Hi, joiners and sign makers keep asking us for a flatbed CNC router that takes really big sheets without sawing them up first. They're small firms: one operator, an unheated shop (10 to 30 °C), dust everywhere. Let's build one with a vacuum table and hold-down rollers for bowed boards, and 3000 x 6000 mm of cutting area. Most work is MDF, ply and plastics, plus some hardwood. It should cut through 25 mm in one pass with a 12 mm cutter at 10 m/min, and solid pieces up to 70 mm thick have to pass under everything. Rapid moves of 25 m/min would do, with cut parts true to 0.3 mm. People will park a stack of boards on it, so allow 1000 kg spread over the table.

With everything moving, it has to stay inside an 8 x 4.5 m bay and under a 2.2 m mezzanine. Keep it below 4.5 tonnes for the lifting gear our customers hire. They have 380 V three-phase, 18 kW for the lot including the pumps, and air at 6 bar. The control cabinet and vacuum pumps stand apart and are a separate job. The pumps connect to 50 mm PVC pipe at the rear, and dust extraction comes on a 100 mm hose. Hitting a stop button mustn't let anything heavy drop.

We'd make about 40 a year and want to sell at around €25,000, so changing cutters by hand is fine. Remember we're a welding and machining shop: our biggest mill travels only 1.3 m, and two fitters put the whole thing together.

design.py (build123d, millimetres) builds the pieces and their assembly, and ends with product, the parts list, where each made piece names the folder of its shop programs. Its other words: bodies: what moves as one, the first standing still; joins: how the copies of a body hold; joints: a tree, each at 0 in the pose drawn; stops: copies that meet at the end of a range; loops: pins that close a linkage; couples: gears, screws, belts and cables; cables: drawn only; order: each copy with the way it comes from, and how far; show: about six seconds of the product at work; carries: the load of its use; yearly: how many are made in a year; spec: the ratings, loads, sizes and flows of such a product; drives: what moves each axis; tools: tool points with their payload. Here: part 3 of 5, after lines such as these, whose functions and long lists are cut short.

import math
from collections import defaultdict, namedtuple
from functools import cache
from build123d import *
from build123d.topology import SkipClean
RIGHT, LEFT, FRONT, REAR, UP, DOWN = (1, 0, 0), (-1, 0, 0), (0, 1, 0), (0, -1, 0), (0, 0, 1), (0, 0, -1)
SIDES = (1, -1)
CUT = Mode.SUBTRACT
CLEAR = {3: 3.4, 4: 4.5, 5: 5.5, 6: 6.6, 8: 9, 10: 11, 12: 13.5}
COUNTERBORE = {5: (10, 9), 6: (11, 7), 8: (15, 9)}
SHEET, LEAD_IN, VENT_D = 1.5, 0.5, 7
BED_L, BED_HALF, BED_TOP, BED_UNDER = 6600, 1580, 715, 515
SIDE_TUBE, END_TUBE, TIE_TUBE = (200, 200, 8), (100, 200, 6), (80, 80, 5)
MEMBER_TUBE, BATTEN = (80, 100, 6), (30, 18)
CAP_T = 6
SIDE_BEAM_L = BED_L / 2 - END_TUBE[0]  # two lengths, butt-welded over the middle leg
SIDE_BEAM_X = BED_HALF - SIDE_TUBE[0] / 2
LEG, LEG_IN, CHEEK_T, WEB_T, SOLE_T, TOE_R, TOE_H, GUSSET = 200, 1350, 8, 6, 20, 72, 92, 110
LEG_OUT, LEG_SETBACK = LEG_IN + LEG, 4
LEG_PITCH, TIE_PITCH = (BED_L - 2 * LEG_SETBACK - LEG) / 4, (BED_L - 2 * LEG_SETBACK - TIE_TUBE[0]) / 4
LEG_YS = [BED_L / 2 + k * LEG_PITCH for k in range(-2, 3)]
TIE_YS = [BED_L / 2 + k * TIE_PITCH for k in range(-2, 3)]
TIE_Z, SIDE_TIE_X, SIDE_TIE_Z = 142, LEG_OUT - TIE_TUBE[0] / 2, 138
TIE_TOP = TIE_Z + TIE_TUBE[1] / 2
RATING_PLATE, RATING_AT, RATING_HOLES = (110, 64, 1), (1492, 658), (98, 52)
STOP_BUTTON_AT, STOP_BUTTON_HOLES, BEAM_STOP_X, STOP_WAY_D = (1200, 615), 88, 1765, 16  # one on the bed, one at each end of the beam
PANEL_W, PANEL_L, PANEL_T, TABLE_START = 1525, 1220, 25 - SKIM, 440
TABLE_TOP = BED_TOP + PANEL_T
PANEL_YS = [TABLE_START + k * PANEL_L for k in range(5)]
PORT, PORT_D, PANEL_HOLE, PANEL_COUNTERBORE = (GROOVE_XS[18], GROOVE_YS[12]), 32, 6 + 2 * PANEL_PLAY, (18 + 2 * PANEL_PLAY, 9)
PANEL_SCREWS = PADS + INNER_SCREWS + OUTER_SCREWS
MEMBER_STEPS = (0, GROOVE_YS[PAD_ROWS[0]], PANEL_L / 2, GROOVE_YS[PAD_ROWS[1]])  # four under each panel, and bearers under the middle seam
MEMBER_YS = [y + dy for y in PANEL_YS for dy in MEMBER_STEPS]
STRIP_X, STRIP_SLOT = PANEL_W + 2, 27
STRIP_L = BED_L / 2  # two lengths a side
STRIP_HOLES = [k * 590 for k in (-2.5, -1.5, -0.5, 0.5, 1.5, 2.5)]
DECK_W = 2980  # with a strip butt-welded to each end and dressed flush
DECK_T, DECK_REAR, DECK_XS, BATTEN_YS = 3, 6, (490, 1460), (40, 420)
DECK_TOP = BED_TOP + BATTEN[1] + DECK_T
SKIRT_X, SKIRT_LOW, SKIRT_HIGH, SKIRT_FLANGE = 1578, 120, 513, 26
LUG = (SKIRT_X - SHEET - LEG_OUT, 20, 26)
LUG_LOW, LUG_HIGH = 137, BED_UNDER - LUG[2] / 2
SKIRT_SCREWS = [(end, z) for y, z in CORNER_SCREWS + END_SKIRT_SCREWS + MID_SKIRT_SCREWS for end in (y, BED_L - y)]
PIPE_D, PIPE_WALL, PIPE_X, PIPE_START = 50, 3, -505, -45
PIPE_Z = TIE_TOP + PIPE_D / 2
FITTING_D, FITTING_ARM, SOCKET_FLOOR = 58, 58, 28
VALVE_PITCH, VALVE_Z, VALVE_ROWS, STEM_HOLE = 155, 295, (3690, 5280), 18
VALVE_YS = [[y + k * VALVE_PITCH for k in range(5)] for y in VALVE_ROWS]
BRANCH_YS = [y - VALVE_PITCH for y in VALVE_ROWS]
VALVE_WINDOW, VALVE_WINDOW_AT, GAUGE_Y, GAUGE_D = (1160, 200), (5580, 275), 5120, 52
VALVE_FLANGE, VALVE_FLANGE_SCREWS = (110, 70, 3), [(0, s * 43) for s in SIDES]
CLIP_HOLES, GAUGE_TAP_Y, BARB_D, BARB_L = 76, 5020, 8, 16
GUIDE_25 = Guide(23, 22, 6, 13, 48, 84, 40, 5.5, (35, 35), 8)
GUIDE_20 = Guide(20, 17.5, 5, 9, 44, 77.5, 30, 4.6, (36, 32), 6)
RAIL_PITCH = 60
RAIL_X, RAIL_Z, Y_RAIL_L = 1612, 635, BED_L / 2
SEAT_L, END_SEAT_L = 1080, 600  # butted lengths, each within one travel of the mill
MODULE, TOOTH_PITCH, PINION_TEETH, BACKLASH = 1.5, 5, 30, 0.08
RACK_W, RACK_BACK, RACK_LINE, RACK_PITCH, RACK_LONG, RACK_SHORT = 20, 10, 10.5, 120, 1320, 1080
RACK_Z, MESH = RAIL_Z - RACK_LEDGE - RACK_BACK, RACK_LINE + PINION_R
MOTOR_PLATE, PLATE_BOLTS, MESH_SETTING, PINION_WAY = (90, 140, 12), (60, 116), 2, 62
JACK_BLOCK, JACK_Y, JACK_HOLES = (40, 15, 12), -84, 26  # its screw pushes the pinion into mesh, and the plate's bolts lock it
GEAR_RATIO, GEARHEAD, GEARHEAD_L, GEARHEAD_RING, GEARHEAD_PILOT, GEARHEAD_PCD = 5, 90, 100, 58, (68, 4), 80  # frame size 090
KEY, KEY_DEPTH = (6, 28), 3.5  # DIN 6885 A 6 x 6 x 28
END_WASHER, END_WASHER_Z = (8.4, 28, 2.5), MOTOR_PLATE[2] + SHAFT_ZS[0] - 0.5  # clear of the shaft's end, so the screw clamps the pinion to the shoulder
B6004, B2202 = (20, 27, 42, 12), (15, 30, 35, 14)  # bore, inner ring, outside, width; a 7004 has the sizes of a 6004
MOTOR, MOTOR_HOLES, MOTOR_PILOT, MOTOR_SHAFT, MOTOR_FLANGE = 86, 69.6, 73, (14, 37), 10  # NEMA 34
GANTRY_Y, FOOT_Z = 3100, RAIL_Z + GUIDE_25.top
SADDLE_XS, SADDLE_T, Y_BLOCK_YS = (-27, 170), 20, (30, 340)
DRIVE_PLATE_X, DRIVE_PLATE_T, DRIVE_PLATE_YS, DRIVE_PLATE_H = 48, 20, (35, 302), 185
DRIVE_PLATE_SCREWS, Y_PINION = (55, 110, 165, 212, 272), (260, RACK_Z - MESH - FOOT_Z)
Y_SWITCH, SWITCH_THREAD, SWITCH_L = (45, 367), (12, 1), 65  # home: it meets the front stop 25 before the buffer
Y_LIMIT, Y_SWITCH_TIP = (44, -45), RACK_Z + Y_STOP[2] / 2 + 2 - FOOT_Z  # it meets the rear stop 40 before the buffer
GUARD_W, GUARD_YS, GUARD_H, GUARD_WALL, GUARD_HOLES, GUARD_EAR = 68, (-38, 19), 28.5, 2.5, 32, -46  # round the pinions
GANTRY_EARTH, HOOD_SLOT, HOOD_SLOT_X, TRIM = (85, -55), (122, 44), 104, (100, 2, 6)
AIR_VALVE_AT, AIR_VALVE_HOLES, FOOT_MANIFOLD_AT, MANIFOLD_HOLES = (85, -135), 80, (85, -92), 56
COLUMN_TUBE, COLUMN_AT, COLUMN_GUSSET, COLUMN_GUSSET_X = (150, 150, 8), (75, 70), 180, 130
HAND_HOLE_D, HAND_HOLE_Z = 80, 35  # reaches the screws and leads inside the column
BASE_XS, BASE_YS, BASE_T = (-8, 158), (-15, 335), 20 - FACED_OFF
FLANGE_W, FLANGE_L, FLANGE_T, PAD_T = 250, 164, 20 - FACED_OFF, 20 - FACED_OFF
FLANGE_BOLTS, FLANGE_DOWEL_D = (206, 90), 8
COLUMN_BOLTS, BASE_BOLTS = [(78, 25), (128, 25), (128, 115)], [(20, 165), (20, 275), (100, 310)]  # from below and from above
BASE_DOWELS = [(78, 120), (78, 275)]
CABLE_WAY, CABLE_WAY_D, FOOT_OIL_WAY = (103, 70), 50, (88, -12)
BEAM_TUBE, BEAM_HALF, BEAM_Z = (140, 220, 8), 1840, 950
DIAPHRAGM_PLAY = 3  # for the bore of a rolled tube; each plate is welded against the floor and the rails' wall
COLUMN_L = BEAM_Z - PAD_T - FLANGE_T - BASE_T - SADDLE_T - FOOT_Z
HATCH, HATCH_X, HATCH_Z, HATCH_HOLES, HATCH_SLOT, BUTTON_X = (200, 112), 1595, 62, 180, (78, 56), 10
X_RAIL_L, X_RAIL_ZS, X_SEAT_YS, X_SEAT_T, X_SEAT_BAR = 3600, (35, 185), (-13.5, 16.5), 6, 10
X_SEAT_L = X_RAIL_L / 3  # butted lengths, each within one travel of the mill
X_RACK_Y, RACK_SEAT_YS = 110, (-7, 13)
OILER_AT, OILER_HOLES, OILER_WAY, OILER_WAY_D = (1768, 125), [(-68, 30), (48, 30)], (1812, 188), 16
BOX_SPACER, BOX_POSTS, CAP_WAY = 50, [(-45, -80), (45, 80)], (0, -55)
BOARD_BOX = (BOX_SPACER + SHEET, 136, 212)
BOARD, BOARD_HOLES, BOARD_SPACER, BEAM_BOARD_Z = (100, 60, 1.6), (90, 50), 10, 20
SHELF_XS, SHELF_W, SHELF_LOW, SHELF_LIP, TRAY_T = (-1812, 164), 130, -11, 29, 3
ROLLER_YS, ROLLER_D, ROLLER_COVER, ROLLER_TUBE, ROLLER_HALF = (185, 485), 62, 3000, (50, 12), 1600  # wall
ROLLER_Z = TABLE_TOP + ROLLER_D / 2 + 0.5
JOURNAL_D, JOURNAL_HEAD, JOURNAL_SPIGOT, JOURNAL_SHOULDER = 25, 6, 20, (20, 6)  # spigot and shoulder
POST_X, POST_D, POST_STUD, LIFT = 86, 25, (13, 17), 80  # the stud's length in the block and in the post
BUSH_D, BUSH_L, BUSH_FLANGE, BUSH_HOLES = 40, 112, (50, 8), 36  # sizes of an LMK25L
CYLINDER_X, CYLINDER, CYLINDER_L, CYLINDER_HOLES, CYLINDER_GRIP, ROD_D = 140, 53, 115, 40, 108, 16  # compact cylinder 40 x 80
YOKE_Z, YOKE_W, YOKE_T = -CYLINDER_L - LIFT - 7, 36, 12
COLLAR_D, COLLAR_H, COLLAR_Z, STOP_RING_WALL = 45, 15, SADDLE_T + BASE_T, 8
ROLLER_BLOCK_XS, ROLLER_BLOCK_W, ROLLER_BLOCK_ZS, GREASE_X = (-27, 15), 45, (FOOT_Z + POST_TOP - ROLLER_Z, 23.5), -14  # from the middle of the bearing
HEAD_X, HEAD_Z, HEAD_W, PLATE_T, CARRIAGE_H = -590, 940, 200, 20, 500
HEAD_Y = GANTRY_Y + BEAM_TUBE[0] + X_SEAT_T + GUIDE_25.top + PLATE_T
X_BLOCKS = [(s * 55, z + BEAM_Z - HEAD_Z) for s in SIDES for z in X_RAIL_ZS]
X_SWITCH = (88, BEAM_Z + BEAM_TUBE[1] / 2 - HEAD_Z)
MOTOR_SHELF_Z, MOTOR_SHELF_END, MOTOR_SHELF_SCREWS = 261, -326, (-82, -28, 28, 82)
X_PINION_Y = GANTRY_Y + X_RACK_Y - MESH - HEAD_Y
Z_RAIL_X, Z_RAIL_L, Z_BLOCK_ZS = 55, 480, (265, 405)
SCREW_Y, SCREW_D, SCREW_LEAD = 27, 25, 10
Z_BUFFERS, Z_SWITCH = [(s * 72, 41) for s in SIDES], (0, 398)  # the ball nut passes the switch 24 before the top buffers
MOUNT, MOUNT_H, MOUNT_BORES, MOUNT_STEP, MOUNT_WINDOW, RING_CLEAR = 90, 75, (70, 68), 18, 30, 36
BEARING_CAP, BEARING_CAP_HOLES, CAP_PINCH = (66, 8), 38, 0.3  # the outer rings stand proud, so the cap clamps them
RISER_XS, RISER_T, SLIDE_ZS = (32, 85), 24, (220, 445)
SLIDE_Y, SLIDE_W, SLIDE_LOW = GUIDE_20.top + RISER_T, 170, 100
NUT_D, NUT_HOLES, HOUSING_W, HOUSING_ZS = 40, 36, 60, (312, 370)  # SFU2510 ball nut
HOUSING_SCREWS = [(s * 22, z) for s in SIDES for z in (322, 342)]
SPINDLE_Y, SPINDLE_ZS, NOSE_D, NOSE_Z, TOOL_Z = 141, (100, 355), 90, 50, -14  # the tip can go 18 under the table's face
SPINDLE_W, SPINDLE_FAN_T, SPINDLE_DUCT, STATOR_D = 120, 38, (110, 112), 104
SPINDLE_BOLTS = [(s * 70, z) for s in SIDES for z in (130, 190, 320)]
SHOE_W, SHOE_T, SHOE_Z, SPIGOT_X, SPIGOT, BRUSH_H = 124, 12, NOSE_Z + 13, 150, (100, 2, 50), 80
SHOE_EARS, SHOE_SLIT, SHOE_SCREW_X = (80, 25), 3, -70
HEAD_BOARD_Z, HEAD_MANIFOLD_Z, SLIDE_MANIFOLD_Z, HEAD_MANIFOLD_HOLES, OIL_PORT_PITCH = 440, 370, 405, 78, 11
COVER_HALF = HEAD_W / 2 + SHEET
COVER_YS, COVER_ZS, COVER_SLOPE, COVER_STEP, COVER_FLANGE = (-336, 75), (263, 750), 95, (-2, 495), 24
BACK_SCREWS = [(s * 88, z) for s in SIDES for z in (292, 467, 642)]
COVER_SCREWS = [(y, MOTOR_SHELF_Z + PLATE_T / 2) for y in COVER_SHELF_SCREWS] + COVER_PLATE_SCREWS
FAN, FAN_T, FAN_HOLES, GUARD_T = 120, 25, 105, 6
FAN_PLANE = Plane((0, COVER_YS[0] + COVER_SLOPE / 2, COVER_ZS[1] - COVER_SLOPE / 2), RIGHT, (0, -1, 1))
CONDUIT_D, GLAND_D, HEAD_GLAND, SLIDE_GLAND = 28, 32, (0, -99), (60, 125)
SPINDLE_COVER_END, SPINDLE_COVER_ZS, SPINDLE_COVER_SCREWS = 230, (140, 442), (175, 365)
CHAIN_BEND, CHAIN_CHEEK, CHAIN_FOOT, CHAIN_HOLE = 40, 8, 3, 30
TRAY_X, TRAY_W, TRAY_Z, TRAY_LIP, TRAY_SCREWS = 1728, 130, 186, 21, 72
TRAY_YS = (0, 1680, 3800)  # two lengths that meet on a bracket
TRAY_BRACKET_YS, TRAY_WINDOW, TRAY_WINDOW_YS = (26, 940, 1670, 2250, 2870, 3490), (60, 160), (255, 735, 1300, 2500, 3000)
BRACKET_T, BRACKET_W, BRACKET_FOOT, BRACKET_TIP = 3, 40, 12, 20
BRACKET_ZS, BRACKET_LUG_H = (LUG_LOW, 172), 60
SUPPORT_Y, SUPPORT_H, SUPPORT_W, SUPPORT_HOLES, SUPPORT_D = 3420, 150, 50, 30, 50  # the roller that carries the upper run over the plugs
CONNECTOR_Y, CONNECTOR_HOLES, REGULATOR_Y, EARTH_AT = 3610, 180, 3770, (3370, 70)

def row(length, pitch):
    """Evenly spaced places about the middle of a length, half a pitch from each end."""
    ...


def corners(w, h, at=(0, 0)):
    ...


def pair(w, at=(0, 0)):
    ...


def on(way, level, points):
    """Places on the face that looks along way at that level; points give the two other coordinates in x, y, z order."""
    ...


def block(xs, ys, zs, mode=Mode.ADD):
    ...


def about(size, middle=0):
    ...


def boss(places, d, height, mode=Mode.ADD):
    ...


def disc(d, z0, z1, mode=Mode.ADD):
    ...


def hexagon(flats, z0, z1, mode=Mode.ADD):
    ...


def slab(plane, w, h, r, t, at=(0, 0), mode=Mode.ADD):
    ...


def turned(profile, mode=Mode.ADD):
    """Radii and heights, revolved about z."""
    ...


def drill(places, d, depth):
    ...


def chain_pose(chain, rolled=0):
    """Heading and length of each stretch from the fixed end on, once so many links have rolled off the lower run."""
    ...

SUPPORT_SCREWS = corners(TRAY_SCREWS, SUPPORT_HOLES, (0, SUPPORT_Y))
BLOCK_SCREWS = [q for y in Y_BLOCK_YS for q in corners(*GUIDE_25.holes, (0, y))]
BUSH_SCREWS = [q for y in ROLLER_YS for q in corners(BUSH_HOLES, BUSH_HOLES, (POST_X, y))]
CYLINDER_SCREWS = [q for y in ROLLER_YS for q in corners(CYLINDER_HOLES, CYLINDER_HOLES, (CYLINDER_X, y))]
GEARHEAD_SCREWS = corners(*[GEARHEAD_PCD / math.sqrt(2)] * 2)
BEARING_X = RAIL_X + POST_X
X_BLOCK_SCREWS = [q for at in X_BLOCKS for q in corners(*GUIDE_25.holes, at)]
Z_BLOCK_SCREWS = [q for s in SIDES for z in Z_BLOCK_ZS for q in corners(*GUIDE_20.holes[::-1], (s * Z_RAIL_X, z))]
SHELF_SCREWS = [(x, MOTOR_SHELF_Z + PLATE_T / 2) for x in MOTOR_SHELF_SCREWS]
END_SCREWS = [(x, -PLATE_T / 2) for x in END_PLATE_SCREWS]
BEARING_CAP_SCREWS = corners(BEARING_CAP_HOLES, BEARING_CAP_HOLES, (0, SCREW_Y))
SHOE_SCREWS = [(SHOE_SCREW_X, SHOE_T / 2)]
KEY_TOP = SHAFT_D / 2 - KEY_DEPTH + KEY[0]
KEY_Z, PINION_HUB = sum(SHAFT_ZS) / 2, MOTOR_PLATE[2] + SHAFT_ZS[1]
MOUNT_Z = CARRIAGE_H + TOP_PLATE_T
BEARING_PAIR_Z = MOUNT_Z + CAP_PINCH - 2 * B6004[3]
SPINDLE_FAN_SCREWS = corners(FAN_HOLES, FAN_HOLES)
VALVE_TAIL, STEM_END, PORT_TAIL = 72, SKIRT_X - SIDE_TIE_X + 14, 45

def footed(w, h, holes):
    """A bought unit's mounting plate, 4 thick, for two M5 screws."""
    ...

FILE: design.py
def make_air_valves():
    with BuildPart() as p:
        footed(94, 44, AIR_VALVE_HOLES)
        block(about(64), about(44), (0, 20))
        slab(Plane.XY.offset(20), 64, 18, 2, 28, [(0, -11), (0, 11)])
        boss(on(REAR, -22, pair(32, (0, 10))), 18, 24)  # the regulators of the down stroke
    return p.part


def oil_ports(holes):
    return row(holes - 12, OIL_PORT_PITCH)


def make_oil_manifold(holes):
    with BuildPart() as p:
        footed(holes + 12, 16, holes)
        block(about(holes - 12), about(16), (0, 14))
        boss(on(UP, 14, [(x, 0) for x in oil_ports(holes)]), 8, 8)
    return p.part


def make_oil_pump():
    with BuildPart() as p:
        block((-76, 60), (-3, 0), (0, 44))
        slab(Plane.XY, 136, 100, 6, -13, (0, -50))
        slab(Plane.XY, 84, 70, 5, 68, (-14, -58))
        slab(Plane.XZ.offset(93), 70, 46, 2, -1, (-14, 34), CUT)
        boss((-20, -50, -108), 22, 95)
        drill(on(FRONT, 0, OILER_HOLES), CLEAR[6], 3)
    return p.part


def make_oil_timer():
    with BuildPart() as p:
        slab(Plane.XZ.offset(92), 70, 46, 2, 2, (-14, 34))
        slab(Plane.XZ.offset(93), 26, 14, 1, 1, (-28, 36), CUT)
        boss(on(REAR, -94, [(-2, 26), (12, 26), (5, 40)]), 8, 1.5)
    return p.part


def make_oil_tank():
    with BuildPart() as p:
        slab(Plane.XY.offset(-13), 130, 94, 10, -110, (0, -50))
        slab(Plane.XY.offset(-13), 124, 88, 7, -107, (0, -50), CUT)
    return p.part


def make_oil_gauge():
    with BuildPart() as p:
        boss(on(RIGHT, 32, [(-52, 102)]), 50, 26)
        chamfer(p.edges().filter_by(GeomType.CIRCLE), 2)
        drill(on(RIGHT, 58, [(-52, 102)]), 42, 1.5)
        boss((38, -52, 0), 8, 80)
    return p.part


def make_filler_cap():
    with BuildPart() as p:
        boss((49, -78, 0), 36, 12)
        chamfer(p.edges().sort_by(Axis.Z)[-1], 2)
    return p.part


def make_fan(size, holes, t):
    with BuildPart() as p:  # frame and rotor as one
        with BuildSketch():
            RectangleRounded(size, size, 6)
            Circle(size / 2 - 3, mode=CUT)
            Circle(0.18 * size)
            with PolarLocations(0.31 * size, 7):
                Rectangle(size / 3, size / 8, rotation=12)
        extrude(amount=-t)
        drill(on(UP, 0, corners(holes, holes)), CLEAR[4], t)
    return p.part


def make_fan_guard():
    with BuildPart() as p:
        with BuildSketch():
            RectangleRounded(FAN + 4, FAN + 4, 6)
            for r in (54, 44, 34, 24):
                Circle(r, mode=CUT)
                Circle(r - 6)
            with PolarLocations(36, 8):
                Rectangle(42, 4)
        extrude(amount=GUARD_T)
        drill(on(UP, GUARD_T, corners(FAN_HOLES, FAN_HOLES)), CLEAR[4], GUARD_T)
    return p.part


def make_conduit_gland():
    with BuildPart() as p:
        turned([(0, -12), (GLAND_D / 2, -12), (GLAND_D / 2, 0), (18, 0), (18, 28), (0, 28)])
        hexagon(40, 0, 7)
        disc(24, -12, 28, CUT)
        disc(CONDUIT_D + 0.5, 8, 28, CUT)
    return p.part


def pivot_d(chain):
    return round(0.3 * chain.height)


def chain_joint(chain, x, pin):
    """Thins the cheeks round a pivot: inner halves with pins, or outer halves, whose holes are drilled later."""
    h, w, half = chain.height, chain.width / 2, CHAIN_CHEEK / 2 + 0.15
    for s in SIDES:
        with BuildSketch(Plane.XY.offset(s * (w if pin else w - CHAIN_CHEEK + half))) as room:
            with Locations((x, 0)):
                Circle(h / 2 + 0.5)
                Rectangle(h / 2, 2 * h)
        extrude(room.sketch, -s * half, mode=CUT)
        if pin:
            boss(on((0, 0, s), s * (w - half), [(x, 0)]), pivot_d(chain), half + 0.2)
            if chain.caps:
                drill(on((0, 0, s), s * (w + 0.2), [(x, 0)]), 5, 5)


@cache
def chain_blank(chain):
    h, w = chain.height, chain.width
    with BuildPart() as p:
        with BuildSketch():
            SlotCenterPoint((chain.pitch / 2, 0), (0, 0), h)
        extrude(amount=w / 2, both=True)
        block((-h, chain.pitch + h), about(h), about(w - 2 * CHAIN_CHEEK), CUT)
        for s in SIDES:
            block(about(0.36 * chain.pitch, chain.pitch / 2), (s * (h / 2 - 4), s * h / 2), about(w - 2 * CHAIN_CHEEK))
        chain_joint(chain, 0, True)
        chain_joint(chain, chain.pitch, False)
    return p.part


def make_chain_links(chain, count):
    """One link, or a run that stays straight, drawn as one piece"""
    link = chain_blank(chain)
    with BuildPart() as p:
        with Locations([(k * chain.pitch, 0) for k in range(count)]):
            add(link)
        drill(on(UP, chain.width / 2, [(count * chain.pitch, 0)]), pivot_d(chain) + 0.2, chain.width)
        if chain.caps:
            drill([at for s in SIDES for at in on((0, 0, s), s * (chain.width / 2 + 0.2), [(k * chain.pitch, 0) for k in range(count)])], 5, 5)
    return p.part


def make_chain_end(chain, towed):
    h, w, s = chain.height, chain.width, 1 if towed else -1
    with BuildPart() as p:
        disc(h, -w / 2, w / 2)
        block((0, s * (CHAIN_HOLE + 10)), (0 if towed else -h / 2, h / 2), about(w))
        block(about(4 * h), about(h), about(w - 2 * CHAIN_CHEEK), CUT)
        block(about(20, s * CHAIN_HOLE), (h / 2 + CHAIN_FOOT - 4, h / 2 + CHAIN_FOOT), about(w))
        chain_joint(chain, 0, towed)
        if not towed:
            disc(pivot_d(chain) + 0.2, -w / 2, w / 2, CUT)
        drill(on(FRONT, h / 2 + CHAIN_FOOT, [(s * CHAIN_HOLE, k * w / 4) for k in SIDES]), CLEAR[5], 4)
    return p.part


def make_pivot_cap():
    with BuildPart() as p:
        turned([(0, -4), (2.5, -4), (2.5, 0), (7, 0), (6, 1.2), (0, 1.2)])
    return p.part


# ---------------------------------------------------------------- where each copy goes, in the order of assembly

PLACES, BODIES = defaultdict(list), defaultdict(list)
JOINS, JOINTS, COUPLES, LOOPS, CHAIN_WAYS = [], [], [], [], defaultdict(list)
HALF_TURN = Rot(0, 0, 180)
BEAM, HEAD = Pos(0, GANTRY_Y, BEAM_Z), Pos(HEAD_X, HEAD_Y, HEAD_Z)
SIDE_NAMES, ROLLER_NAMES = {1: "right", -1: "left"}, ("rear roller", "front roller")


def facing(origin, x_dir, z_dir):
    return Plane(origin, x_dir, z_dir).location


def point(frame, p=(0, 0, 0)):
    return [round(v, 4) for v in (frame * Pos(*p)).position]


def direction(frame, v):
    return [round(a - b, 4) for a, b in zip((frame * Pos(*v)).position, frame.position)]


def handed(side):
    return Location() if side > 0 else HALF_TURN


def join(how, copies, others):
    """Joins each copy to one other, or pair by pair."""
    JOINS.extend([a, b, how] for a, b in zip(copies, others * len(copies) if len(others) == 1 else others))

def joint(name, kind, carrier, frame, axis=UP, moves=None, **words):
    JOINTS.append({"name": name, "type": kind, "on": carrier, "moves": moves or name, "at": point(frame), "axis": direction(frame, axis), **words})


class Stage:
    """Steps of assembly on one body, with places and directions given in one frame."""

    def __init__(self, body, frame=Location(), steps=None):
        self.body, self.frame, self.steps = body, frame, [] if steps is None else steps

    def at(self, frame=Location(), body=None):
        return Stage(body or self.body, self.frame * frame, self.steps)

    def aside(self, frame=Location(), body=None):
        return Stage(body or self.body, self.frame * frame)

    def copy(self, piece, place, body=None):
        PLACES[piece].append(self.frame * place)
        name = f"{piece}-{len(PLACES[piece])}"
        BODIES[body or self.body].append(name)
        return name

    def step(self, names, way=None, travel=80, path=None, **words):
        if way:
            words.update({"from": direction(self.frame, way), "travel": travel})
        if path:
            words["path"] = [direction(self.frame, move) for move in path]
        self.steps.append({"put": names, **words})
        return list(names)

    def put(self, piece, places=Location(), way=None, travel=80, **words):
        return self.step([self.copy(piece, p) for p in (places if isinstance(places, list) else [places])], way, travel, **words)

    def unit(self, fixed, moving, body, place, way, travel=80):
        """The two parts of a bought unit that moves."""
        return self.step([self.copy(fixed, place), self.copy(moving, place, body)], way, travel)

    def screw(self, piece, places):
        length = piece.rpartition("x")[2]
        return self.put(piece, places, direction(places[0], UP), 10 + (int(length) if length.isdigit() else 10))

    def nut(self, piece, places):
        return self.put(piece, places, direction(places[0], UP), 20)

    def mount(self, name, group, way=None, travel=80, **words):
        self.steps.append({"group": name, "steps": group.steps})
        self.step(["@" + name], way, travel, **words)


def skirt_screws(side):
    """On the right the tray's brackets hold the skirt's lower edge."""
    return [(y, z) for y, z in SKIRT_SCREWS if side < 0 or z != LUG_LOW or y not in TRAY_BRACKET_YS]


def weld_bed(bed):
    feet = [Pos(s * LEG_IN, y) * handed(s) for s in SIDES for y in LEG_YS]
    soles = bed.put("Leg sole", feet)
    inner, outer = (bed.put("Leg web", [f * Pos(x, 0, SOLE_T) for f in feet], UP) for x in (WEB_T / 2, LEG - WEB_T / 2))
    rear, front = (bed.put("Leg cheek", [Pos(0, e * (LEG - CHEEK_T) / 2) * f for f in feet], (0, e, 0)) for e in (-1, 1))
    for a, b in ((inner, soles), (outer, soles), (rear, inner), (rear, outer), (rear, soles), (front, inner), (front, outer), (front, soles)):
        join("weld", a, b)
    ends = bed.put("End tie", [Pos(0, y, TIE_Z) for y in TIE_YS[::4]], UP, 450)
    ties = [ends[0], *bed.put("Cross tie", [Pos(0, y, TIE_Z) for y in TIE_YS[1:4]], UP, 450), ends[1]]
    join("weld", ties * 2, inner)
    lengthwise = Rot(0, 0, 90)
    side_ties = bed.put("Side tie", [Pos(s * SIDE_TIE_X, y + LEG_PITCH / 2, SIDE_TIE_Z) * lengthwise for s in SIDES for y in LEG_YS[:4]], UP, 450)
    join("weld", side_ties * 2, front[:4] + front[5:9] + rear[1:5] + rear[6:])
    spine = bed.put("Spine", [Pos(0, y + TIE_PITCH / 2, TIE_Z) * lengthwise for y in TIE_YS[:4]], UP, 100)
    join("weld", spine * 2, ties[:4] + ties[1:])
    end_posts = bed.put("End post", [facing((0, y, (TIE_TOP + BED_UNDER) / 2), UP, way) for y, way in zip(TIE_YS[::4], (REAR, FRONT))], UP)
    join("weld", end_posts, ends)
    posts = bed.put("Table post", [facing((0, y + (MEMBER_TUBE[0] + TIE_TUBE[0]) / 2, (TIE_TOP + BED_TOP - TIE_TUBE[1]) / 2), UP, REAR) for y in PANEL_YS], UP)
    join("weld", posts, spine[:2] + spine[1:])
    beams, z = {}, BED_TOP - SIDE_TUBE[1] / 2
    for s in SIDES:
        for e, end in ((-1, "rear"), (1, "front")):
            beams[s, e], = bed.put(f"Side beam {SIDE_NAMES[s]} {end}", Pos(s * SIDE_BEAM_X, (BED_L + e * SIDE_BEAM_L) / 2, z), UP, 220)
        join("weld", [beams[s, 1]], [beams[s, -1]])

    def beam_at(s, y):
        return beams[s, 1 if y > BED_L / 2 else -1]

    join("weld", [front[0], *outer[1:4], rear[4], front[5], *outer[6:9], rear[9]], [beam_at(s, y) for s in SIDES for y in LEG_YS])
    end_beams = []
    for k, (e, piece) in enumerate(((-1, "Rear beam"), (1, "Front beam"))):
        y = BED_L / 2 + e * (BED_L - END_TUBE[0]) / 2
        beam = bed.put(piece, Pos(0, y, z), UP, 220)
        caps = [bed.put("End cap", Pos(s * (BED_HALF - CAP_T / 2), y, z), (s, 0, 0))[0] for s in SIDES]
        gussets = bed.put("Leg gusset", [facing((s * LEG_IN, y - e * 30, BED_UNDER), (-s, 0, 0), (0, -s, 0)) for s in SIDES], DOWN)
        join("weld", [beams[1, e], beams[-1, e], end_posts[k], *caps, *gussets, *(rear, front)[k][4 * k::5]], beam)
        join("weld", gussets, inner[4 * k::5])
        end_beams += beam
    members = bed.put("Cross member", [Pos(0, y, BED_TOP - MEMBER_TUBE[1] / 2) for y in MEMBER_YS], UP, 120)
    join("weld", members * 2, [beam_at(s, y) for s in SIDES for y in MEMBER_YS])
    bays = zip(MEMBER_YS, MEMBER_YS[1:] + [PANEL_YS[-1] + PANEL_L])
    bearers = bed.step([bed.copy("Short bearer" if b - a == MEMBER_STEPS[1] else "Long bearer", Pos(0, (a + b) / 2, BED_TOP - TIE_TUBE[1] / 2) * lengthwise) for a, b in bays], UP, 100)
    join("weld", bearers * 2, members + members[1:] + end_beams[1:])
    join("weld", posts, bearers[::len(MEMBER_STEPS)])
    join("weld", bed.put("Deck batten", [Pos(0, y, BED_TOP + BATTEN[1] / 2) for y in BATTEN_YS], UP), [end_beams[0], members[0]])
    for k, s in enumerate(SIDES):
        for y in row(BED_L - 2 * END_SEAT_L, SEAT_L) + list(about(BED_L - END_SEAT_L)):
            piece = "Y end seat" if abs(y) > BED_L / 2 - END_SEAT_L else "Y rail seat"
            join("weld", bed.put(piece, Pos(s * BED_HALF, BED_L / 2 + y, RAIL_Z) * handed(s), (s, 0, 0)), [beam_at(s, BED_L / 2 + y)])
        spots = skirt_screws(s)
        lugs = bed.put("Skirt lug", [Pos(s * (LEG_OUT + LUG[0] / 2), y, z) for y, z in spots], (s, 0, 0))
        if s > 0:
            lugs += bed.put("Bracket lug", [Pos(LEG_OUT + LUG[0] / 2, y, TRAY_Z) for y in TRAY_BRACKET_YS], RIGHT)
            spots += [(y, LUG_LOW) for y in TRAY_BRACKET_YS]
        for lug, (y, height) in zip(lugs, spots):
            bay, along = divmod(y - LEG_SETBACK, LEG_PITCH)
            join("weld", [lug], [outer[5 * k + int(bay)] if along < LEG else side_ties[4 * k + int(bay)] if height == LUG_LOW else beam_at(s, y)])
    join("weld", bed.put("Skirt lug", Pos(LEG_IN - LUG[0] / 2, *EARTH_AT), LEFT), inner[2:3])  # earth stud


def lay_rail(stage, piece, guide, length, screw):
    stage.put(piece, way=UP)
    stage.screw(screw, on(UP, guide.grip, [(x, 0) for x in row(length, RAIL_PITCH)]))


def lay_racks(stage, lengths, screw):
    x = -sum(lengths) / 2
    for length in lengths:
        stage.put("Long rack" if length == RACK_LONG else "Short rack", Pos(x + length / 2, 0), FRONT, 40)
        x += length
    stage.screw(screw, on(FRONT, RACK_W / 2 - COUNTERBORE[6][1], [(x, 0) for x in row(sum(lengths), RACK_PITCH)]))


def fit_pipes(bed):
    before = bed.put("Main pipe", facing((PIPE_X, PIPE_START, PIPE_Z), RIGHT, FRONT), REAR, 3700)
    for y, valve_ys, fitting_piece in zip(BRANCH_YS, VALVE_YS, ("Pipe tee", "Pipe elbow")):
        if fitting_piece == "Pipe elbow":
            link = bed.put("Link pipe", facing((PIPE_X, BRANCH_YS[0] + SOCKET_FLOOR, PIPE_Z), RIGHT, FRONT), FRONT, 35)
            join("glue", before + bed.put("Gauge barb", on(LEFT, PIPE_X - PIPE_D / 2, [(GAUGE_TAP_Y, PIPE_Z)]), LEFT), link)
            before = link
        line = before + bed.put(fitting_piece, facing((PIPE_X, y, PIPE_Z), LEFT, REAR), FRONT, 35)
        before = line[-1:]
        line += bed.put("Branch pipe", facing((PIPE_X - SOCKET_FLOOR, y, PIPE_Z), UP, LEFT), LEFT, 35)
        line += bed.put("Pipe elbow", facing((-SIDE_TIE_X, y, PIPE_Z), RIGHT, FRONT), LEFT, 120)
        for valve_y in valve_ys:
            line += bed.put("Pipe nipple", facing((-SIDE_TIE_X, valve_y - SOCKET_FLOOR, PIPE_Z), UP, REAR), FRONT, 35)
            line += bed.put("Pipe elbow" if valve_y == valve_ys[-1] else "Pipe tee", facing((-SIDE_TIE_X, valve_y, PIPE_Z), UP, REAR), FRONT, 35)
            name, place = f"zone valve {len(PLACES['Valve body']) + 1}", Pos(-SIDE_TIE_X, valve_y, VALVE_Z)
            valve = bed.unit("Valve body", "Valve plug", name, place, UP, 35)
            join("glue", valve[:1], line[-1:])
            joint(name, "hinge", "frame", place, RIGHT, range=[0, 90], holds_by=valve)
        join("glue", line[1:], line[:-1])  # solvent cement
    bed.put("Pipe clip", [Pos(PIPE_X, y, TIE_TOP) for y in TIE_YS[1:4]], UP)
    bed.put("Button screw M5x10", on(UP, TIE_TOP + 2, [q for y in TIE_YS[1:4] for q in pair(CLIP_HOLES, (PIPE_X, y))]), UP, 120)


def fit_guard(stage):
    stage.put("Pinion guard", way=UP)
    stage.screw("Button screw M5x12", on(UP, GUARD_WALL, pair(GUARD_HOLES, (0, GUARD_EAR))))


def build_foot(foot, s):
    def outward(points):
        return [(s * x, y) for x, y in points]

    (x, y), out = COLUMN_AT, (s, 0, 0)
    saddle = foot.put(f"Saddle {SIDE_NAMES[s]}")
    join("press", foot.nut("Grommet 50", on(DOWN, 0, outward([CABLE_WAY]))), saddle)
    foot.put("Guide block 25", [facing((0, y, -GUIDE_25.top), FRONT, UP) for y in Y_BLOCK_YS], DOWN)
    foot.screw("Cap screw M6x20", on(UP, SADDLE_T - COUNTERBORE[6][1], BLOCK_SCREWS))
    foot.put("Drive plate", Pos(s * DRIVE_PLATE_X, 0), DOWN)
    foot.screw("Cap screw M8x25", on(UP, SADDLE_T - COUNTERBORE[8][1], [(s * DRIVE_PLATE_X, y) for y in DRIVE_PLATE_SCREWS]))
    for way, end in zip((REAR, FRONT), DRIVE_PLATE_YS):
        foot.screw("Y buffer", on(way, end, [(s * DRIVE_PLATE_X, RACK_Z - FOOT_Z)]))
    for name, roller_y in zip(ROLLER_NAMES, ROLLER_YS):
        foot.put("Guide bush", Pos(s * POST_X, roller_y), DOWN, 200)
        foot.unit("Air cylinder", "Piston rod", f"{name} lift", Pos(s * CYLINDER_X, roller_y) * handed(s), DOWN, 200)
    foot.screw("Cap screw M5x20", on(DOWN, -BUSH_FLANGE[1], outward(BUSH_SCREWS)))
    foot.screw("Cylinder bolt M5x120", on(DOWN, -CYLINDER_GRIP, outward(CYLINDER_SCREWS)))
    foot.put("Proximity switch", Pos(s * Y_SWITCH[0], Y_SWITCH[1], Y_SWITCH_TIP), UP)
    foot.put("Switch nut", on(DOWN, 0, outward([Y_SWITCH])), DOWN)
    join("press", foot.put("Dowel 8x24", on(UP, SADDLE_T - 12, outward(BASE_DOWELS)), UP), saddle)
    face, back = (s * x for x in about(DRIVE_PLATE_T, DRIVE_PLATE_X)[::-1])
    if s > 0:
        foot.put("Earth lug", facing((face, *GANTRY_EARTH), REAR, out), out)
        foot.screw("Button screw M6x12", on(out, face + 1, [GANTRY_EARTH]))
    for piece, place, holes in [("Oil manifold", FOOT_MANIFOLD_AT, MANIFOLD_HOLES), ("Air valves", AIR_VALVE_AT, AIR_VALVE_HOLES)][:2 if s > 0 else 1]:
        foot.put(piece, facing((face, *place), FRONT, out), out)
        foot.screw("Button screw M5x12", on(out, face + 4 * s, pair(holes, place)))
    column, top = foot.aside(Pos(0, 0, SADDLE_T)), BASE_T + COLUMN_L
    base = column.put(f"Column base {SIDE_NAMES[s]}", Pos(0, 0, BASE_T / 2))
    tube = column.put("Column", Pos(s * x, y, top - COLUMN_L / 2), UP)
    rib = column.put("Column gusset", facing((s * COLUMN_GUSSET_X, y + COLUMN_TUBE[1] / 2, BASE_T), FRONT, RIGHT), FRONT, 200)
    join("weld", base + rib + column.put("Column flange", Pos(s * x, y, top + FLANGE_T / 2) * handed(s), UP), tube)
    join("weld", rib, base)
    foot.mount(f"{SIDE_NAMES[s]} column", column, UP, 150)
    foot.screw("Cap screw M10x35", on(DOWN, 0, outward(COLUMN_BOLTS)))
    foot.screw("Cap screw M10x35", on(UP, SADDLE_T + BASE_T, outward(BASE_BOLTS)))
    join("press", foot.nut("Blanking plug", on(FRONT, y + COLUMN_TUBE[1] / 2, [(s * x, SADDLE_T + top - COLUMN_L / 2 + HAND_HOLE_Z)])), tube)
    fit_guard(foot.at(facing((back, *Y_PINION), (0, -s, 0), (-s, 0, 0))))


def fit_board(stage):
    holes = corners(*BOARD_HOLES)
    stage.screw("Board spacer", on(UP, 0, holes))
    stage.put("Junction board", Pos(0, 0, BOARD_SPACER), UP, 20)
    stage.screw("Button screw M3x6", on(UP, BOARD_SPACER + BOARD[2], holes))


BEAM_BOARD = facing((BEAM_HALF, BEAM_TUBE[0] / 2, BEAM_TUBE[1] / 2 + BEAM_BOARD_Z), FRONT, RIGHT)
HEAD_BOARD = facing((0, -PLATE_T, HEAD_BOARD_Z), RIGHT, REAR)
X_RACKS, Y_RACKS = (RACK_SHORT, RACK_LONG, RACK_SHORT), (RACK_LONG, RACK_LONG, RACK_SHORT, RACK_LONG, RACK_LONG)


def build_gantry(gantry):
    (depth, height, _), g = BEAM_TUBE, gantry.at(BEAM)
    beam = g.put("Gantry beam")
    for s in SIDES:
        plates = g.put("Beam diaphragm", Pos(s * (RAIL_X + 50), (depth + DIAPHRAGM_PLAY) / 2, (height - DIAPHRAGM_PLAY) / 2), (s, 0, 0), 400)
        plates += g.put(f"Beam cap {SIDE_NAMES[s]}", Pos(s * (BEAM_HALF - CAP_T / 2), depth / 2, height / 2), (s, 0, 0), 400)
        join("weld", plates, beam)
    pads = g.put("Beam pad", [Pos(s * (RAIL_X + COLUMN_AT[0]), depth / 2, -PAD_T / 2) * handed(s) for s in SIDES], DOWN)
    seats = g.put("Short rack seat", Pos(0, X_RACK_Y, height), UP)
    seats += g.put("Long rack seat", [Pos(s * (X_SEAT_L + RACK_SHORT) / 2, X_RACK_Y, height) for s in SIDES], UP)
    for x in row(X_RAIL_L, X_SEAT_L):
        seats += g.put("X rail seat", [facing((x, depth, z), RIGHT, FRONT) for z in X_RAIL_ZS], FRONT)
    join("weld", pads + seats, beam)  # stitch welds
    for z in X_RAIL_ZS:
        lay_rail(g.at(facing((0, depth + X_SEAT_T, z), RIGHT, FRONT)), "X rail", GUIDE_25, X_RAIL_L, "Cap screw M6x30")
    lay_racks(g.at(facing((0, X_RACK_Y, height + X_SEAT_T + RACK_W / 2), LEFT, FRONT)), X_RACKS, "Cap screw M6x30")
    for s, pad in zip(SIDES, pads):
        middle = (s * (RAIL_X + COLUMN_AT[0]), depth / 2)
        join("press", g.put("Dowel 8x24", on(DOWN, 12 - PAD_T, pair(FLANGE_BOLTS[0], middle)), DOWN), [pad])
        foot = gantry.aside(Pos(s * RAIL_X, GANTRY_Y, FOOT_Z))
        build_foot(foot, s)
        gantry.mount(f"{SIDE_NAMES[s]} foot", foot, DOWN)
        g.screw("Cap screw M12x35", on(DOWN, -PAD_T - FLANGE_T, corners(*FLANGE_BOLTS, middle)))
    end = g.at(Pos(BEAM_HALF, depth / 2, height / 2))
    join("press", g.nut("Grommet 50", on(REAR, 0, [(0, HATCH_Z)])) + g.nut("Grommet 16", on(REAR, 0, [OILER_WAY])), beam)
    join("press", end.nut("Grommet 50", on(RIGHT, 0, [CAP_WAY])), ["Beam cap right-1"])
    fit_board(g.at(BEAM_BOARD))
    end.screw("Box spacer", on(RIGHT, 0, BOX_POSTS))
    end.put("Board box", way=RIGHT)
    end.screw("Button screw M5x10", on(RIGHT, BOARD_BOX[0], BOX_POSTS))
    hatch = g.aside(Pos(HATCH_X, 0, HATCH_Z))
    hatch.put("Button plate")
    hatch.put("Roller button", on(REAR, -TRAY_T, [(BUTTON_X, 0)]), REAR)
    hatch.put("Button nut", on(FRONT, 0, [(BUTTON_X, 0)]), FRONT)
    g.mount("button plate", hatch, REAR)
    g.screw("Button screw M5x10", on(REAR, -TRAY_T, pair(HATCH_HOLES, (HATCH_X, HATCH_Z))))
    g.put("Chain shelf", way=REAR)
    g.screw("Button screw M5x10", on(REAR, -TRAY_T, [q for x in (-HATCH_X, 0) for q in pair(HATCH_HOLES, (x, HATCH_Z))]))
    oiler = g.at(Pos(OILER_AT[0], 0, OILER_AT[1]))
    oiler.step([oiler.copy(piece, Location()) for piece in ("Oil pump", "Oil timer", "Oil tank", "Oil gauge", "Filler cap")], REAR)
    oiler.screw("Button screw M6x12", on(REAR, -3, OILER_HOLES))


def build_head(head):
    slide, axis = head.at(body="slide"), Pos(0, SCREW_Y)
    head.put("Carriage plate")
    head.put("Guide block 25", [facing((x, -PLATE_T - GUIDE_25.top, z), RIGHT, FRONT) for x, z in X_BLOCKS], REAR)
    head.screw("Cap screw M6x20", on(FRONT, -COUNTERBORE[6][1], X_BLOCK_SCREWS))
    head.put("Motor shelf", Pos(0, 0, MOTOR_SHELF_Z), REAR)
    head.screw("Cap screw M8x30", on(FRONT, -COUNTERBORE[8][1], SHELF_SCREWS))
    fit_guard(head.at(facing((0, X_PINION_Y, MOTOR_SHELF_Z), LEFT, DOWN)))
    switches = pair(2 * X_SWITCH[0], (0, X_SWITCH[1]))
    head.put("Proximity switch", on(FRONT, X_SWITCH_TIP, switches), FRONT)
    head.nut("Switch nut", on(FRONT, 0, switches))
    head.put("Proximity switch", on(REAR, 1, [Z_SWITCH]), REAR)
    head.put("Switch nut", on(REAR, -PLATE_T, [Z_SWITCH]), REAR)
    head.put("Head manifold", facing((0, -PLATE_T, HEAD_MANIFOLD_Z), RIGHT, REAR), REAR)
    head.screw("Button screw M5x12", on(REAR, -PLATE_T - 4, pair(HEAD_MANIFOLD_HOLES, (0, HEAD_MANIFOLD_Z))))
    fit_board(head.at(HEAD_BOARD))
    for s in SIDES:
        lay_rail(head.at(facing((s * Z_RAIL_X, 0, CARRIAGE_H / 2), UP, FRONT)), "Z rail", GUIDE_20, Z_RAIL_L, "Cap screw M5x20")
    for z in Z_BLOCK_ZS:
        slide.put("Guide block 20", [facing((s * Z_RAIL_X, 0, z), UP, FRONT) for s in SIDES], UP, 300)
    slide.put("Slide riser", [Pos(s * Z_RAIL_X, SLIDE_Y - RISER_T / 2, sum(Z_BLOCK_ZS) / 2) * handed(s) for s in SIDES], FRONT)
    plate = slide.aside()
    plate.put("Slide plate", Pos(0, SLIDE_Y))
    plate.put("Nut housing", axis * Pos(0, 0, HOUSING_ZS[1]), REAR)
    plate.screw("Cap screw M6x25", on(FRONT, SLIDE_Y + PLATE_T - COUNTERBORE[6][1], HOUSING_SCREWS))
    slide.mount("slide plate", plate, FRONT)
    slide.screw("Cap screw M5x40", on(FRONT, SLIDE_Y + PLATE_T - COUNTERBORE[5][1], Z_BLOCK_SCREWS))
    foot = head.aside()
    low = foot.put("Foot plate")
    floating = foot.unit("Bearing 6004 outer", "Bearing 6004 inner", "ball screw", axis * Pos(0, 0, -B6004[3]), UP)
    foot.screw("Buffer", on(UP, 0, Z_BUFFERS))
    head.mount("foot plate", foot, DOWN)
    head.screw("Cap screw M8x25", on(DOWN, COUNTERBORE[8][1] - PLATE_T, END_SCREWS))
    screw = head.step([head.copy("Ball screw", axis, "ball screw"), slide.copy("Ball nut", axis * Pos(0, 0, HOUSING_ZS[1]))], UP, 540)
    slide.screw("Cap screw M6x25", on(UP, HOUSING_ZS[1] + 12, corners(NUT_HOLES, NUT_HOLES, (0, SCREW_Y))))
    top = head.aside(Pos(0, 0, CARRIAGE_H))
    top.put("Top plate")
    top.screw("Buffer", on(DOWN, 0, Z_BUFFERS))
    head.mount("top plate", top, UP, 100)
    head.screw("Cap screw M8x35", on(UP, MOUNT_Z - COUNTERBORE[8][1], END_SCREWS))
    join("press", floating, low + screw[:1])  # the inner ring is a push fit, in which the screw can grow
    for k in range(2):  # back to back, clamped by the lock nut and the cap
        head.unit("Bearing 7004 outer", "Bearing 7004 inner", "ball screw", axis * Pos(0, 0, BEARING_PAIR_Z + k * B6004[3]), UP)
    shaft = head.at(axis * Pos(0, 0, MOUNT_Z), "ball screw")
    shaft.put("Lock nut", Pos(0, 0, CAP_PINCH), UP)
    head.put("Bearing cap", axis * Pos(0, 0, MOUNT_Z + CAP_PINCH), UP)
    head.screw("Cap screw M5x16", on(UP, MOUNT_Z + CAP_PINCH + BEARING_CAP[1], BEARING_CAP_SCREWS))
    coupling = shaft.put("Coupling", Pos(0, 0, MOUNT_STEP), UP)
    head.put("Motor mount", axis * Pos(0, 0, MOUNT_Z), UP)
    motor = head.unit("Z motor", "Z rotor", "ball screw", axis * Pos(0, 0, MOUNT_Z + MOUNT_H) * Rot(0, 0, 90), UP)
    head.screw("Cap screw M6x100", on(UP, MOUNT_Z + MOUNT_H + MOTOR_FLANGE, corners(MOTOR_HOLES, MOTOR_HOLES, (0, SCREW_Y))))
    join("clamp", [screw[0], motor[1]], coupling)
    joint("ball screw", "hinge", "carriage", HEAD * axis * Pos(0, 0, BEARING_PAIR_Z + B6004[3]))
    COUPLES.append({"follows": "ball screw", "drive": "Z", "ratio": -360 / SCREW_LEAD, "between": screw, "unit": True})
    slide.put("Head manifold", facing((0, SLIDE_Y + PLATE_T, SLIDE_MANIFOLD_Z), RIGHT, FRONT), FRONT)
    slide.screw("Button screw M5x12", on(FRONT, SLIDE_Y + PLATE_T + 4, pair(HEAD_MANIFOLD_HOLES, (0, SLIDE_MANIFOLD_Z))))
    tool = slide.at(Pos(0, SPINDLE_Y))
    spindle = tool.unit("Spindle", "Spindle shaft", "spindle", Location(), FRONT)
    slide.screw("Cap screw M8x30", on(FRONT, SLIDE_Y + PLATE_T + 12, SPINDLE_BOLTS))
    tool.put("Spindle fan", Pos(0, 0, SPINDLE_ZS[1] + SPINDLE_FAN_T), FRONT, 150)
    tool.screw("Cap screw M4x45", on(UP, SPINDLE_ZS[1] + SPINDLE_FAN_T, SPINDLE_FAN_SCREWS))
    chuck = tool.at(body="spindle")
    collet = chuck.put("Collet", way=DOWN)
    join("clamp", chuck.put("Cutter", Pos(0, 0, TOOL_Z), DOWN), collet)
    chuck.put("Collet nut", way=DOWN)
    shoe = tool.aside(Pos(0, 0, SHOE_Z))
    plate = shoe.put("Dust shoe")
    join("glue", shoe.put("Dust spigot", Pos(SPIGOT_X, 0), UP) + shoe.put("Brush", way=DOWN), plate)
    tool.mount("dust shoe", shoe, DOWN, 150)
    tool.screw("Cap screw M6x25", on(FRONT, SHOE_EARS[1] / 2, [(x, SHOE_Z + z) for x, z in SHOE_SCREWS]))
    join("clamp", plate, spindle[:1])


X_SWITCH_TIP = GANTRY_Y + BEAM_TUBE[0] + 10 - HEAD_Y


def fit_gland(stage, at, z):
    stage.put("Conduit gland", on(UP, z, [at]), UP)
    stage.nut("Gland nut", on(DOWN, z - SHEET, [at]))


def cover_head(head):
    guard, top = head.aside(body="slide"), SPINDLE_COVER_ZS[1]
    join("weld", guard.put("Spindle cover"), guard.put("Spindle cap", Pos(0, 0, top), UP))
    fit_gland(guard, SLIDE_GLAND, top)
    head.mount("spindle cover", guard, FRONT, 200)
    cover = head.aside()
    roof = cover.put("Head top")
    for s in SIDES:
        side = cover.put(f"Head side {SIDE_NAMES[s]}", way=(s, 0, 0))
        join("weld", side, roof)
        join("press", cover.nut("Clinch nut", on(FRONT, COVER_YS[0] + 2 * SHEET, [q for q in BACK_SCREWS if q[0] * s > 0])), side)
    fit_gland(cover, HEAD_GLAND, COVER_ZS[1])
    fan, holes = cover.at(FAN_PLANE.location), corners(FAN_HOLES, FAN_HOLES)
    fan.put("Fan", Pos(0, 0, -SHEET), DOWN, 40)
    fan.put("Fan guard", way=UP)
    fan.screw("Cap screw M4x40", on(UP, GUARD_T, holes))
    fan.nut("Stop nut M4", on(DOWN, -SHEET - FAN_T, holes))
    head.mount("head cover", cover, UP, 520)
    for s in SIDES:
        head.screw("Button screw M4x8", on((s, 0, 0), s * COVER_HALF, COVER_SCREWS))
        head.at(body="slide").screw("Button screw M4x8", on((s, 0, 0), s * (SLIDE_W / 2 + SHEET), [(SLIDE_Y + PLATE_T / 2, z) for z in SPINDLE_COVER_SCREWS]))
    head.put("Head back", Pos(0, COVER_YS[0]), REAR)
    head.screw("Button screw M4x8", on(REAR, COVER_YS[0], BACK_SCREWS))


MOTOR_FACE = MOTOR_PLATE[2] + GEARHEAD_L


def fit_drive(stage, name, frame, axis, rack, hand, sockets):
    """Gearhead, motor and pinion on their plate; hand is the sense in which the pinion rolls, sockets the angle that the motor is turned by."""
    pinion, rotor, here, box = f"{name} pinion", f"{name} motor", stage.at(frame), stage.aside(frame)
    seated, clocked, motor_at = Pos(0, 0, MOTOR_PLATE[2]), Rot(0, 0, 90), Pos(0, 0, MOTOR_FACE)
    box.put("Motor plate")
    _, shaft, hub = box.step([box.copy("Gearhead", seated), box.copy("Gearhead shaft", seated * clocked, pinion), box.copy("Gearhead hub", seated, rotor)], UP)
    box.screw("Cap screw M6x16", on(DOWN, COUNTERBORE[6][1], GEARHEAD_SCREWS))
    tip = box.at(clocked, pinion)
    tip.put("Key", seated * Pos(KEY_TOP - KEY[0], 0, KEY_Z), RIGHT, 20)
    gear = tip.put("Pinion", way=DOWN)
    tip.nut("End washer", on(DOWN, END_WASHER_Z, [(0, 0)]))
    tip.screw("Cap screw M8x20", on(DOWN, END_WASHER_Z - END_WASHER[2], [(0, 0)]))
    motor = box.unit("Axis motor", "Axis rotor", rotor, motor_at * Rot(0, 0, sockets), UP)
    join("clamp", motor[1:], [hub])
    box.screw("Cap screw M6x20", on(UP, MOTOR_FACE + MOTOR_FLANGE, corners(MOTOR_HOLES, MOTOR_HOLES)))
    here.mount(f"{name} drive", box, path=[(0, -4, 0), (0, 0, 60)])
    here.put("Jack block", Pos(0, JACK_Y), UP)
    here.screw("Cap screw M5x25", on(UP, JACK_BLOCK[2], pair(JACK_HOLES, (0, JACK_Y))))
    here.screw("Cap screw M6x25", on(REAR, -MOTOR_PLATE[1] / 2 - 25, [(0, JACK_BLOCK[2] / 2)]))
    here.nut("Washer M8", on(UP, MOTOR_PLATE[2], corners(*PLATE_BOLTS)))
    here.screw("Cap screw M8x30", on(UP, MOTOR_PLATE[2] + 1.6, corners(*PLATE_BOLTS)))
    joint(pinion, "hinge", stage.body, here.frame * seated * Pos(0, 0, GEARHEAD_RING / 4))
    joint(rotor, "hinge", stage.body, here.frame * motor_at)
    COUPLES.append({"follows": pinion, "drive": axis, "ratio": hand * 360 / (PINION_TEETH * TOOTH_PITCH), "between": [*gear, rack], "unit": True})
    COUPLES.append({"follows": rotor, "drive": pinion, "ratio": GEAR_RATIO, "between": [hub, shaft], "unit": True})


def chain_turns(chain, rolled=0):
    headings = [180] + [h for h, _ in chain_pose(chain, rolled)]
    return [b - a for a, b in zip(headings, headings[1:])]


def lay_chain(stage, chain, tower, sheet=0):
    """From the anchor, which is the stage's origin, link by link to the body that tows it; a tow bracket of sheet takes nuts."""
    def foot_holes(s, level):
        return on(REAR, chain.height / 2 + CHAIN_FOOT + level, [(s * CHAIN_HOLE, k * chain.width / 4) for k in SIDES])

    def caps(part, count):
        for s in SIDES if chain.caps else ():
            join("press", link.put("Pivot cap", on((0, 0, s), s * (chain.width / 2 + 0.2), [(k * chain.pitch, 0) for k in range(count)]), (0, 0, s), 6), part)  # they snap in

    anchor = stage.at(HALF_TURN)
    anchor.put(f"{chain.name} anchor", way=REAR)
    anchor.screw("Button screw M5x16", foot_holes(-1, -4))
    anchor.nut("Stop nut M5", [p * Rot(180, 0, 0) for p in foot_holes(-1, TRAY_T)])
    carrier, place, pose = stage.body, HALF_TURN, chain_pose(chain)
    for k, ((_, length), turn) in enumerate(zip(pose, chain_turns(chain))):
        name, place = f"{chain.name} {k + 1}", place * Rot(0, 0, turn)
        link, kind = stage.at(place, name), "lower run" if k == 0 else "upper run" if k == len(pose) - 1 else "link"
        caps(link.put(f"{chain.name} {kind}", in_place="opened"), round(length / chain.pitch))
        joint(name, "hinge", carrier, link.frame, range=[round(-CHAIN_BEND - turn, 2), round(-turn, 2)], limp=True)
        CHAIN_WAYS[chain.name] += [(name, link.frame * Pos(x, 0)) for x in sorted({chain.pitch / 2, length - chain.pitch / 2})]
        carrier, place = name, place * Pos(length, 0)
    link = stage.at(Pos(place.position), tower)
    caps(link.put(f"{chain.name} tow end", in_place="opened"), 1)
    link.put("Button screw M5x16", foot_holes(1, -4), REAR, 70)
    if sheet:
        link.nut("Stop nut M5", [p * Rot(180, 0, 0) for p in foot_holes(1, sheet)])
    LOOPS.append({"between": [carrier, tower], "at": point(link.frame), "axis": direction(link.frame, UP)})

def fit_roller(gantry, name, y):
    lift, place, along = f"{name} lift", Pos(0, GANTRY_Y + y, ROLLER_Z), Rot(0, 90, 0)
    roller = gantry.aside(place, name)
    tube = roller.put("Roller tube", on(RIGHT, JOURNAL_HEAD - ROLLER_HALF, [(0, 0)]))
    journals = [roller.put("Roller journal", on((s, 0, 0), s * ROLLER_HALF, [(0, 0)]), (s, 0, 0))[0] for s in SIDES]
    join("weld", journals, tube)
    join("glue", roller.put("Roller cover", on(RIGHT, -ROLLER_COVER / 2, [(0, 0)]), RIGHT, 3300), tube)  # urethane that is cast onto the tube
    for s, journal in zip(SIDES, journals):
        end = roller.at(handed(s) * Pos(BEARING_X, 0), lift)
        seal = end.put("Shaft seal", Pos(ROLLER_BLOCK_XS[0] + LEAD_IN, 0) * along, RIGHT)
        _, inner = end.unit("Bearing 2202 outer", "Bearing 2202 inner", name, Pos(-B2202[3] / 2, 0) * along, RIGHT)
        join("press", [inner, *seal], [journal, *end.put("Roller block", way=RIGHT)])  # the outer ring floats in the block
        end.screw("Grease cup", on(UP, ROLLER_BLOCK_ZS[1], [(GREASE_X, 0)]))
        end.screw("Set screw M10x30", on(DOWN, ROLLER_BLOCK_ZS[0] - POST_STUD[1], [(0, 0)]))
    ends = [gantry.at(Pos(s * BEARING_X, GANTRY_Y + y, FOOT_Z) * handed(s), lift) for s in SIDES]
    for s, end in zip(SIDES, ends):
        post = end.put("Guide post", Pos(0, 0, YOKE_Z), path=[(0, 0, -175), (200, 200 * s * (1 if y > Y_PINION[0] else -1), 0)])  # in past the cylinder's rod, and up
        if y > BASE_YS[1]:
            join("rests", end.at(body="gantry").put("Stop ring", Pos(0, 0, SADDLE_T), UP, 40), [f"Saddle {SIDE_NAMES[s]}-1"])
        join("clamp", end.put("Stop collar", Pos(0, 0, COLLAR_Z), UP, 20), post)
    gantry.mount(name, roller, path=[(0, 0, 30), (0, 700, 0)])  # the posts are turned onto the blocks' studs before the yokes go on
    for end in ends:
        end.put("Lift yoke", Pos(0, 0, YOKE_Z), DOWN, 30)
        end.screw("Cap screw M10x25", on(DOWN, YOKE_Z - YOKE_T, [(0, 0)]))
        end.screw("Cap screw M8x25", on(DOWN, YOKE_Z - YOKE_T, [(CYLINDER_X - POST_X, 0)]))
    joint(lift, "slide", "gantry", Pos(BEARING_X, GANTRY_Y + y, FOOT_Z - BUSH_L / 2), range=[0, LIFT])
    joint(name, "hinge", lift, place, RIGHT)


def fit_table(bed):
    for s in SIDES:
        for y in PANEL_YS:
            field = bed.aside(Pos(0, y, TABLE_TOP))
            panel = field.put(f"Table panel {SIDE_NAMES[s]}")
            join("glue", field.put("Port socket", Pos(s * PORT[0], PORT[1], -PANEL_T), DOWN, 30), panel)
            bed.mount(f"{SIDE_NAMES[s]} zone at {y}", field, UP, 100)
    bed.put("Panel screw", on(UP, TABLE_TOP - PANEL_COUNTERBORE[1], [(s * x, y0 + y) for s in SIDES for y0 in PANEL_YS for x, y in PANEL_SCREWS]), UP, 40)
    deck = bed.aside(Pos(0, 0, DECK_TOP))
    sheet = deck.put("Deck")
    join("weld", deck.put("Deck end", [Pos(*q) for q in pair(STRIP_X - 1 + DECK_W / 2)], UP), sheet)
    bed.mount("deck", deck, UP)
    bed.screw("Button screw M5x10", on(UP, DECK_TOP, [(s * x, y) for s in SIDES for x in DECK_XS for y in BATTEN_YS]))
    for y in (STRIP_L / 2, BED_L - STRIP_L / 2):
        bed.put("Edge strip", [Pos(s * STRIP_X, y, BED_TOP) * handed(s) for s in SIDES], UP)
        bed.screw("Button screw M5x12", on(UP, BED_TOP + 3, [(s * (STRIP_X + STRIP_SLOT), y + dy) for s in SIDES for dy in STRIP_HOLES]))


def fit_skirts(bed):
    def place(s, y):
        return Pos(s * SKIRT_X, y) * handed(-s)

    for piece, s, y in (("Corner panel A", -1, 0), ("Corner panel A", 1, BED_L), ("Tray corner panel", 1, 0), ("Corner panel B", -1, BED_L),
                        ("End skirt A", -1, 0), ("Tray skirt", 1, BED_L), ("End skirt B", 1, 0), ("Middle skirt", 1, BED_L / 2), ("Middle skirt", -1, BED_L / 2)):
        bed.put(piece, place(s, y), (s, 0, 0))
    panel = bed.aside()
    join("weld", panel.put("Valve skirt", place(-1, BED_L)), panel.put("Valve plate", Pos(SHEET - SKIRT_X, *VALVE_WINDOW_AT), RIGHT))  # spot welds
    panel.put("Vacuum gauge", on(LEFT, SHEET - SKIRT_X, [(GAUGE_Y, VALVE_Z)]), LEFT)
    panel.put("Gauge nut", on(RIGHT, 2 * SHEET - SKIRT_X, [(GAUGE_Y, VALVE_Z)]), RIGHT)
    for x, ys in zip((-SKIRT_X, SHEET - SKIRT_X), VALVE_YS):
        holes = [(y + dy, VALVE_Z + dz) for y in ys for dy, dz in VALVE_FLANGE_SCREWS]
        panel.put("Valve flange", [facing((x, y, VALVE_Z), REAR, LEFT) for y in ys], LEFT)
        panel.screw("Button screw M4x12", on(LEFT, x - VALVE_FLANGE[2], holes))
        panel.nut("Stop nut M4", on(RIGHT, x + SHEET, holes))
    bed.mount("valve panel", panel, LEFT)
    for y in TRAY_BRACKET_YS:
        bracket = bed.aside(Pos(SKIRT_X, y, TRAY_Z))
        join("weld", bracket.put("Bracket foot"), bracket.put("Tray bracket", way=RIGHT))
        bed.mount(f"tray bracket at {y}", bracket, RIGHT)
    bed.screw("Cap screw M6x25", on(RIGHT, SKIRT_X + BRACKET_FOOT, [(y, z) for y in TRAY_BRACKET_YS for z in BRACKET_ZS]))
    for s in SIDES:
        bed.screw("Button screw M6x12", on((s, 0, 0), s * SKIRT_X, skirt_screws(s)))
    for k, y in enumerate(VALVE_YS[0] + VALVE_YS[1], 1):
        join("press", bed.at(body=f"zone valve {k}").put("Valve lever", Pos(10 - SIDE_TIE_X - STEM_END, y, VALVE_Z), LEFT), [f"Valve plug-{k}"])  # push-on levers
    bed.put("Rear tray", Pos(TRAY_X, 0, TRAY_Z), UP)
    bed.put("Front tray", Pos(TRAY_X, TRAY_YS[1], TRAY_Z), UP)
    floor = bed.at(Pos(TRAY_X, 0, TRAY_Z + TRAY_T))
    holes = [q for y in TRAY_BRACKET_YS for q in pair(TRAY_SCREWS, (0, y))]
    floor.screw("Button screw M5x16", on(UP, 0, holes))
    floor.nut("Stop nut M5", on(DOWN, -TRAY_T - BRACKET_T, holes))
    support, axle = floor.at(Pos(0, SUPPORT_Y, -TRAY_T)), facing((0, 0, SUPPORT_H), FRONT, RIGHT)
    for s in SIDES:
        support.put("Chain post", handed(s), path=[(s * 50, 0, 0), (0, 0, 40)])
    floor.screw("Button screw M5x16", on(UP, 0, SUPPORT_SCREWS))
    floor.nut("Stop nut M5", on(DOWN, -TRAY_T - BRACKET_T, SUPPORT_SCREWS))
    support.unit("Support axle", "Support roller", "chain roller", axle, UP)
    for s in SIDES:
        support.screw("Button screw M6x12", on((s, 0, 0), s * (TRAY_W / 2 + BRACKET_T), [(0, SUPPORT_H)]))
    joint("chain roller", "hinge", "frame", support.frame * axle)
    floor.put("Connector", Pos(0, CONNECTOR_Y) * Rot(0, 0, 90), UP)
    floor.put("Air regulator", Pos(0, REGULATOR_Y), UP)
    holes = pair(TRAY_SCREWS, (0, REGULATOR_Y)) + [(0, CONNECTOR_Y + s * CONNECTOR_HOLES / 2) for s in SIDES]
    floor.screw("Button screw M5x16", on(UP, 4, holes))
    floor.nut("Stop nut M5", on(DOWN, -TRAY_T, holes))
    bed.put("Earth lug", facing((LEG_IN - LUG[0], *EARTH_AT), FRONT, LEFT), LEFT)
    bed.screw("Button screw M6x12", on(LEFT, LEG_IN - LUG[0] - 1, [EARTH_AT]))
    bed.put("Rating plate", Pos(RATING_AT[0], 0, RATING_AT[1]), REAR)
    bed.screw("Button screw M3x6", on(REAR, -RATING_PLATE[2], corners(*RATING_HOLES, RATING_AT)))
    fit_stop(bed.at(facing((STOP_BUTTON_AT[0], BED_L, STOP_BUTTON_AT[1]), RIGHT, FRONT)))


def fit_stop(stage):
    stage.step([stage.copy(piece, Location()) for piece in ("Stop box", "Stop button")], UP)
    stage.screw("Button screw M5x12", on(UP, 4, pair(STOP_BUTTON_HOLES)))
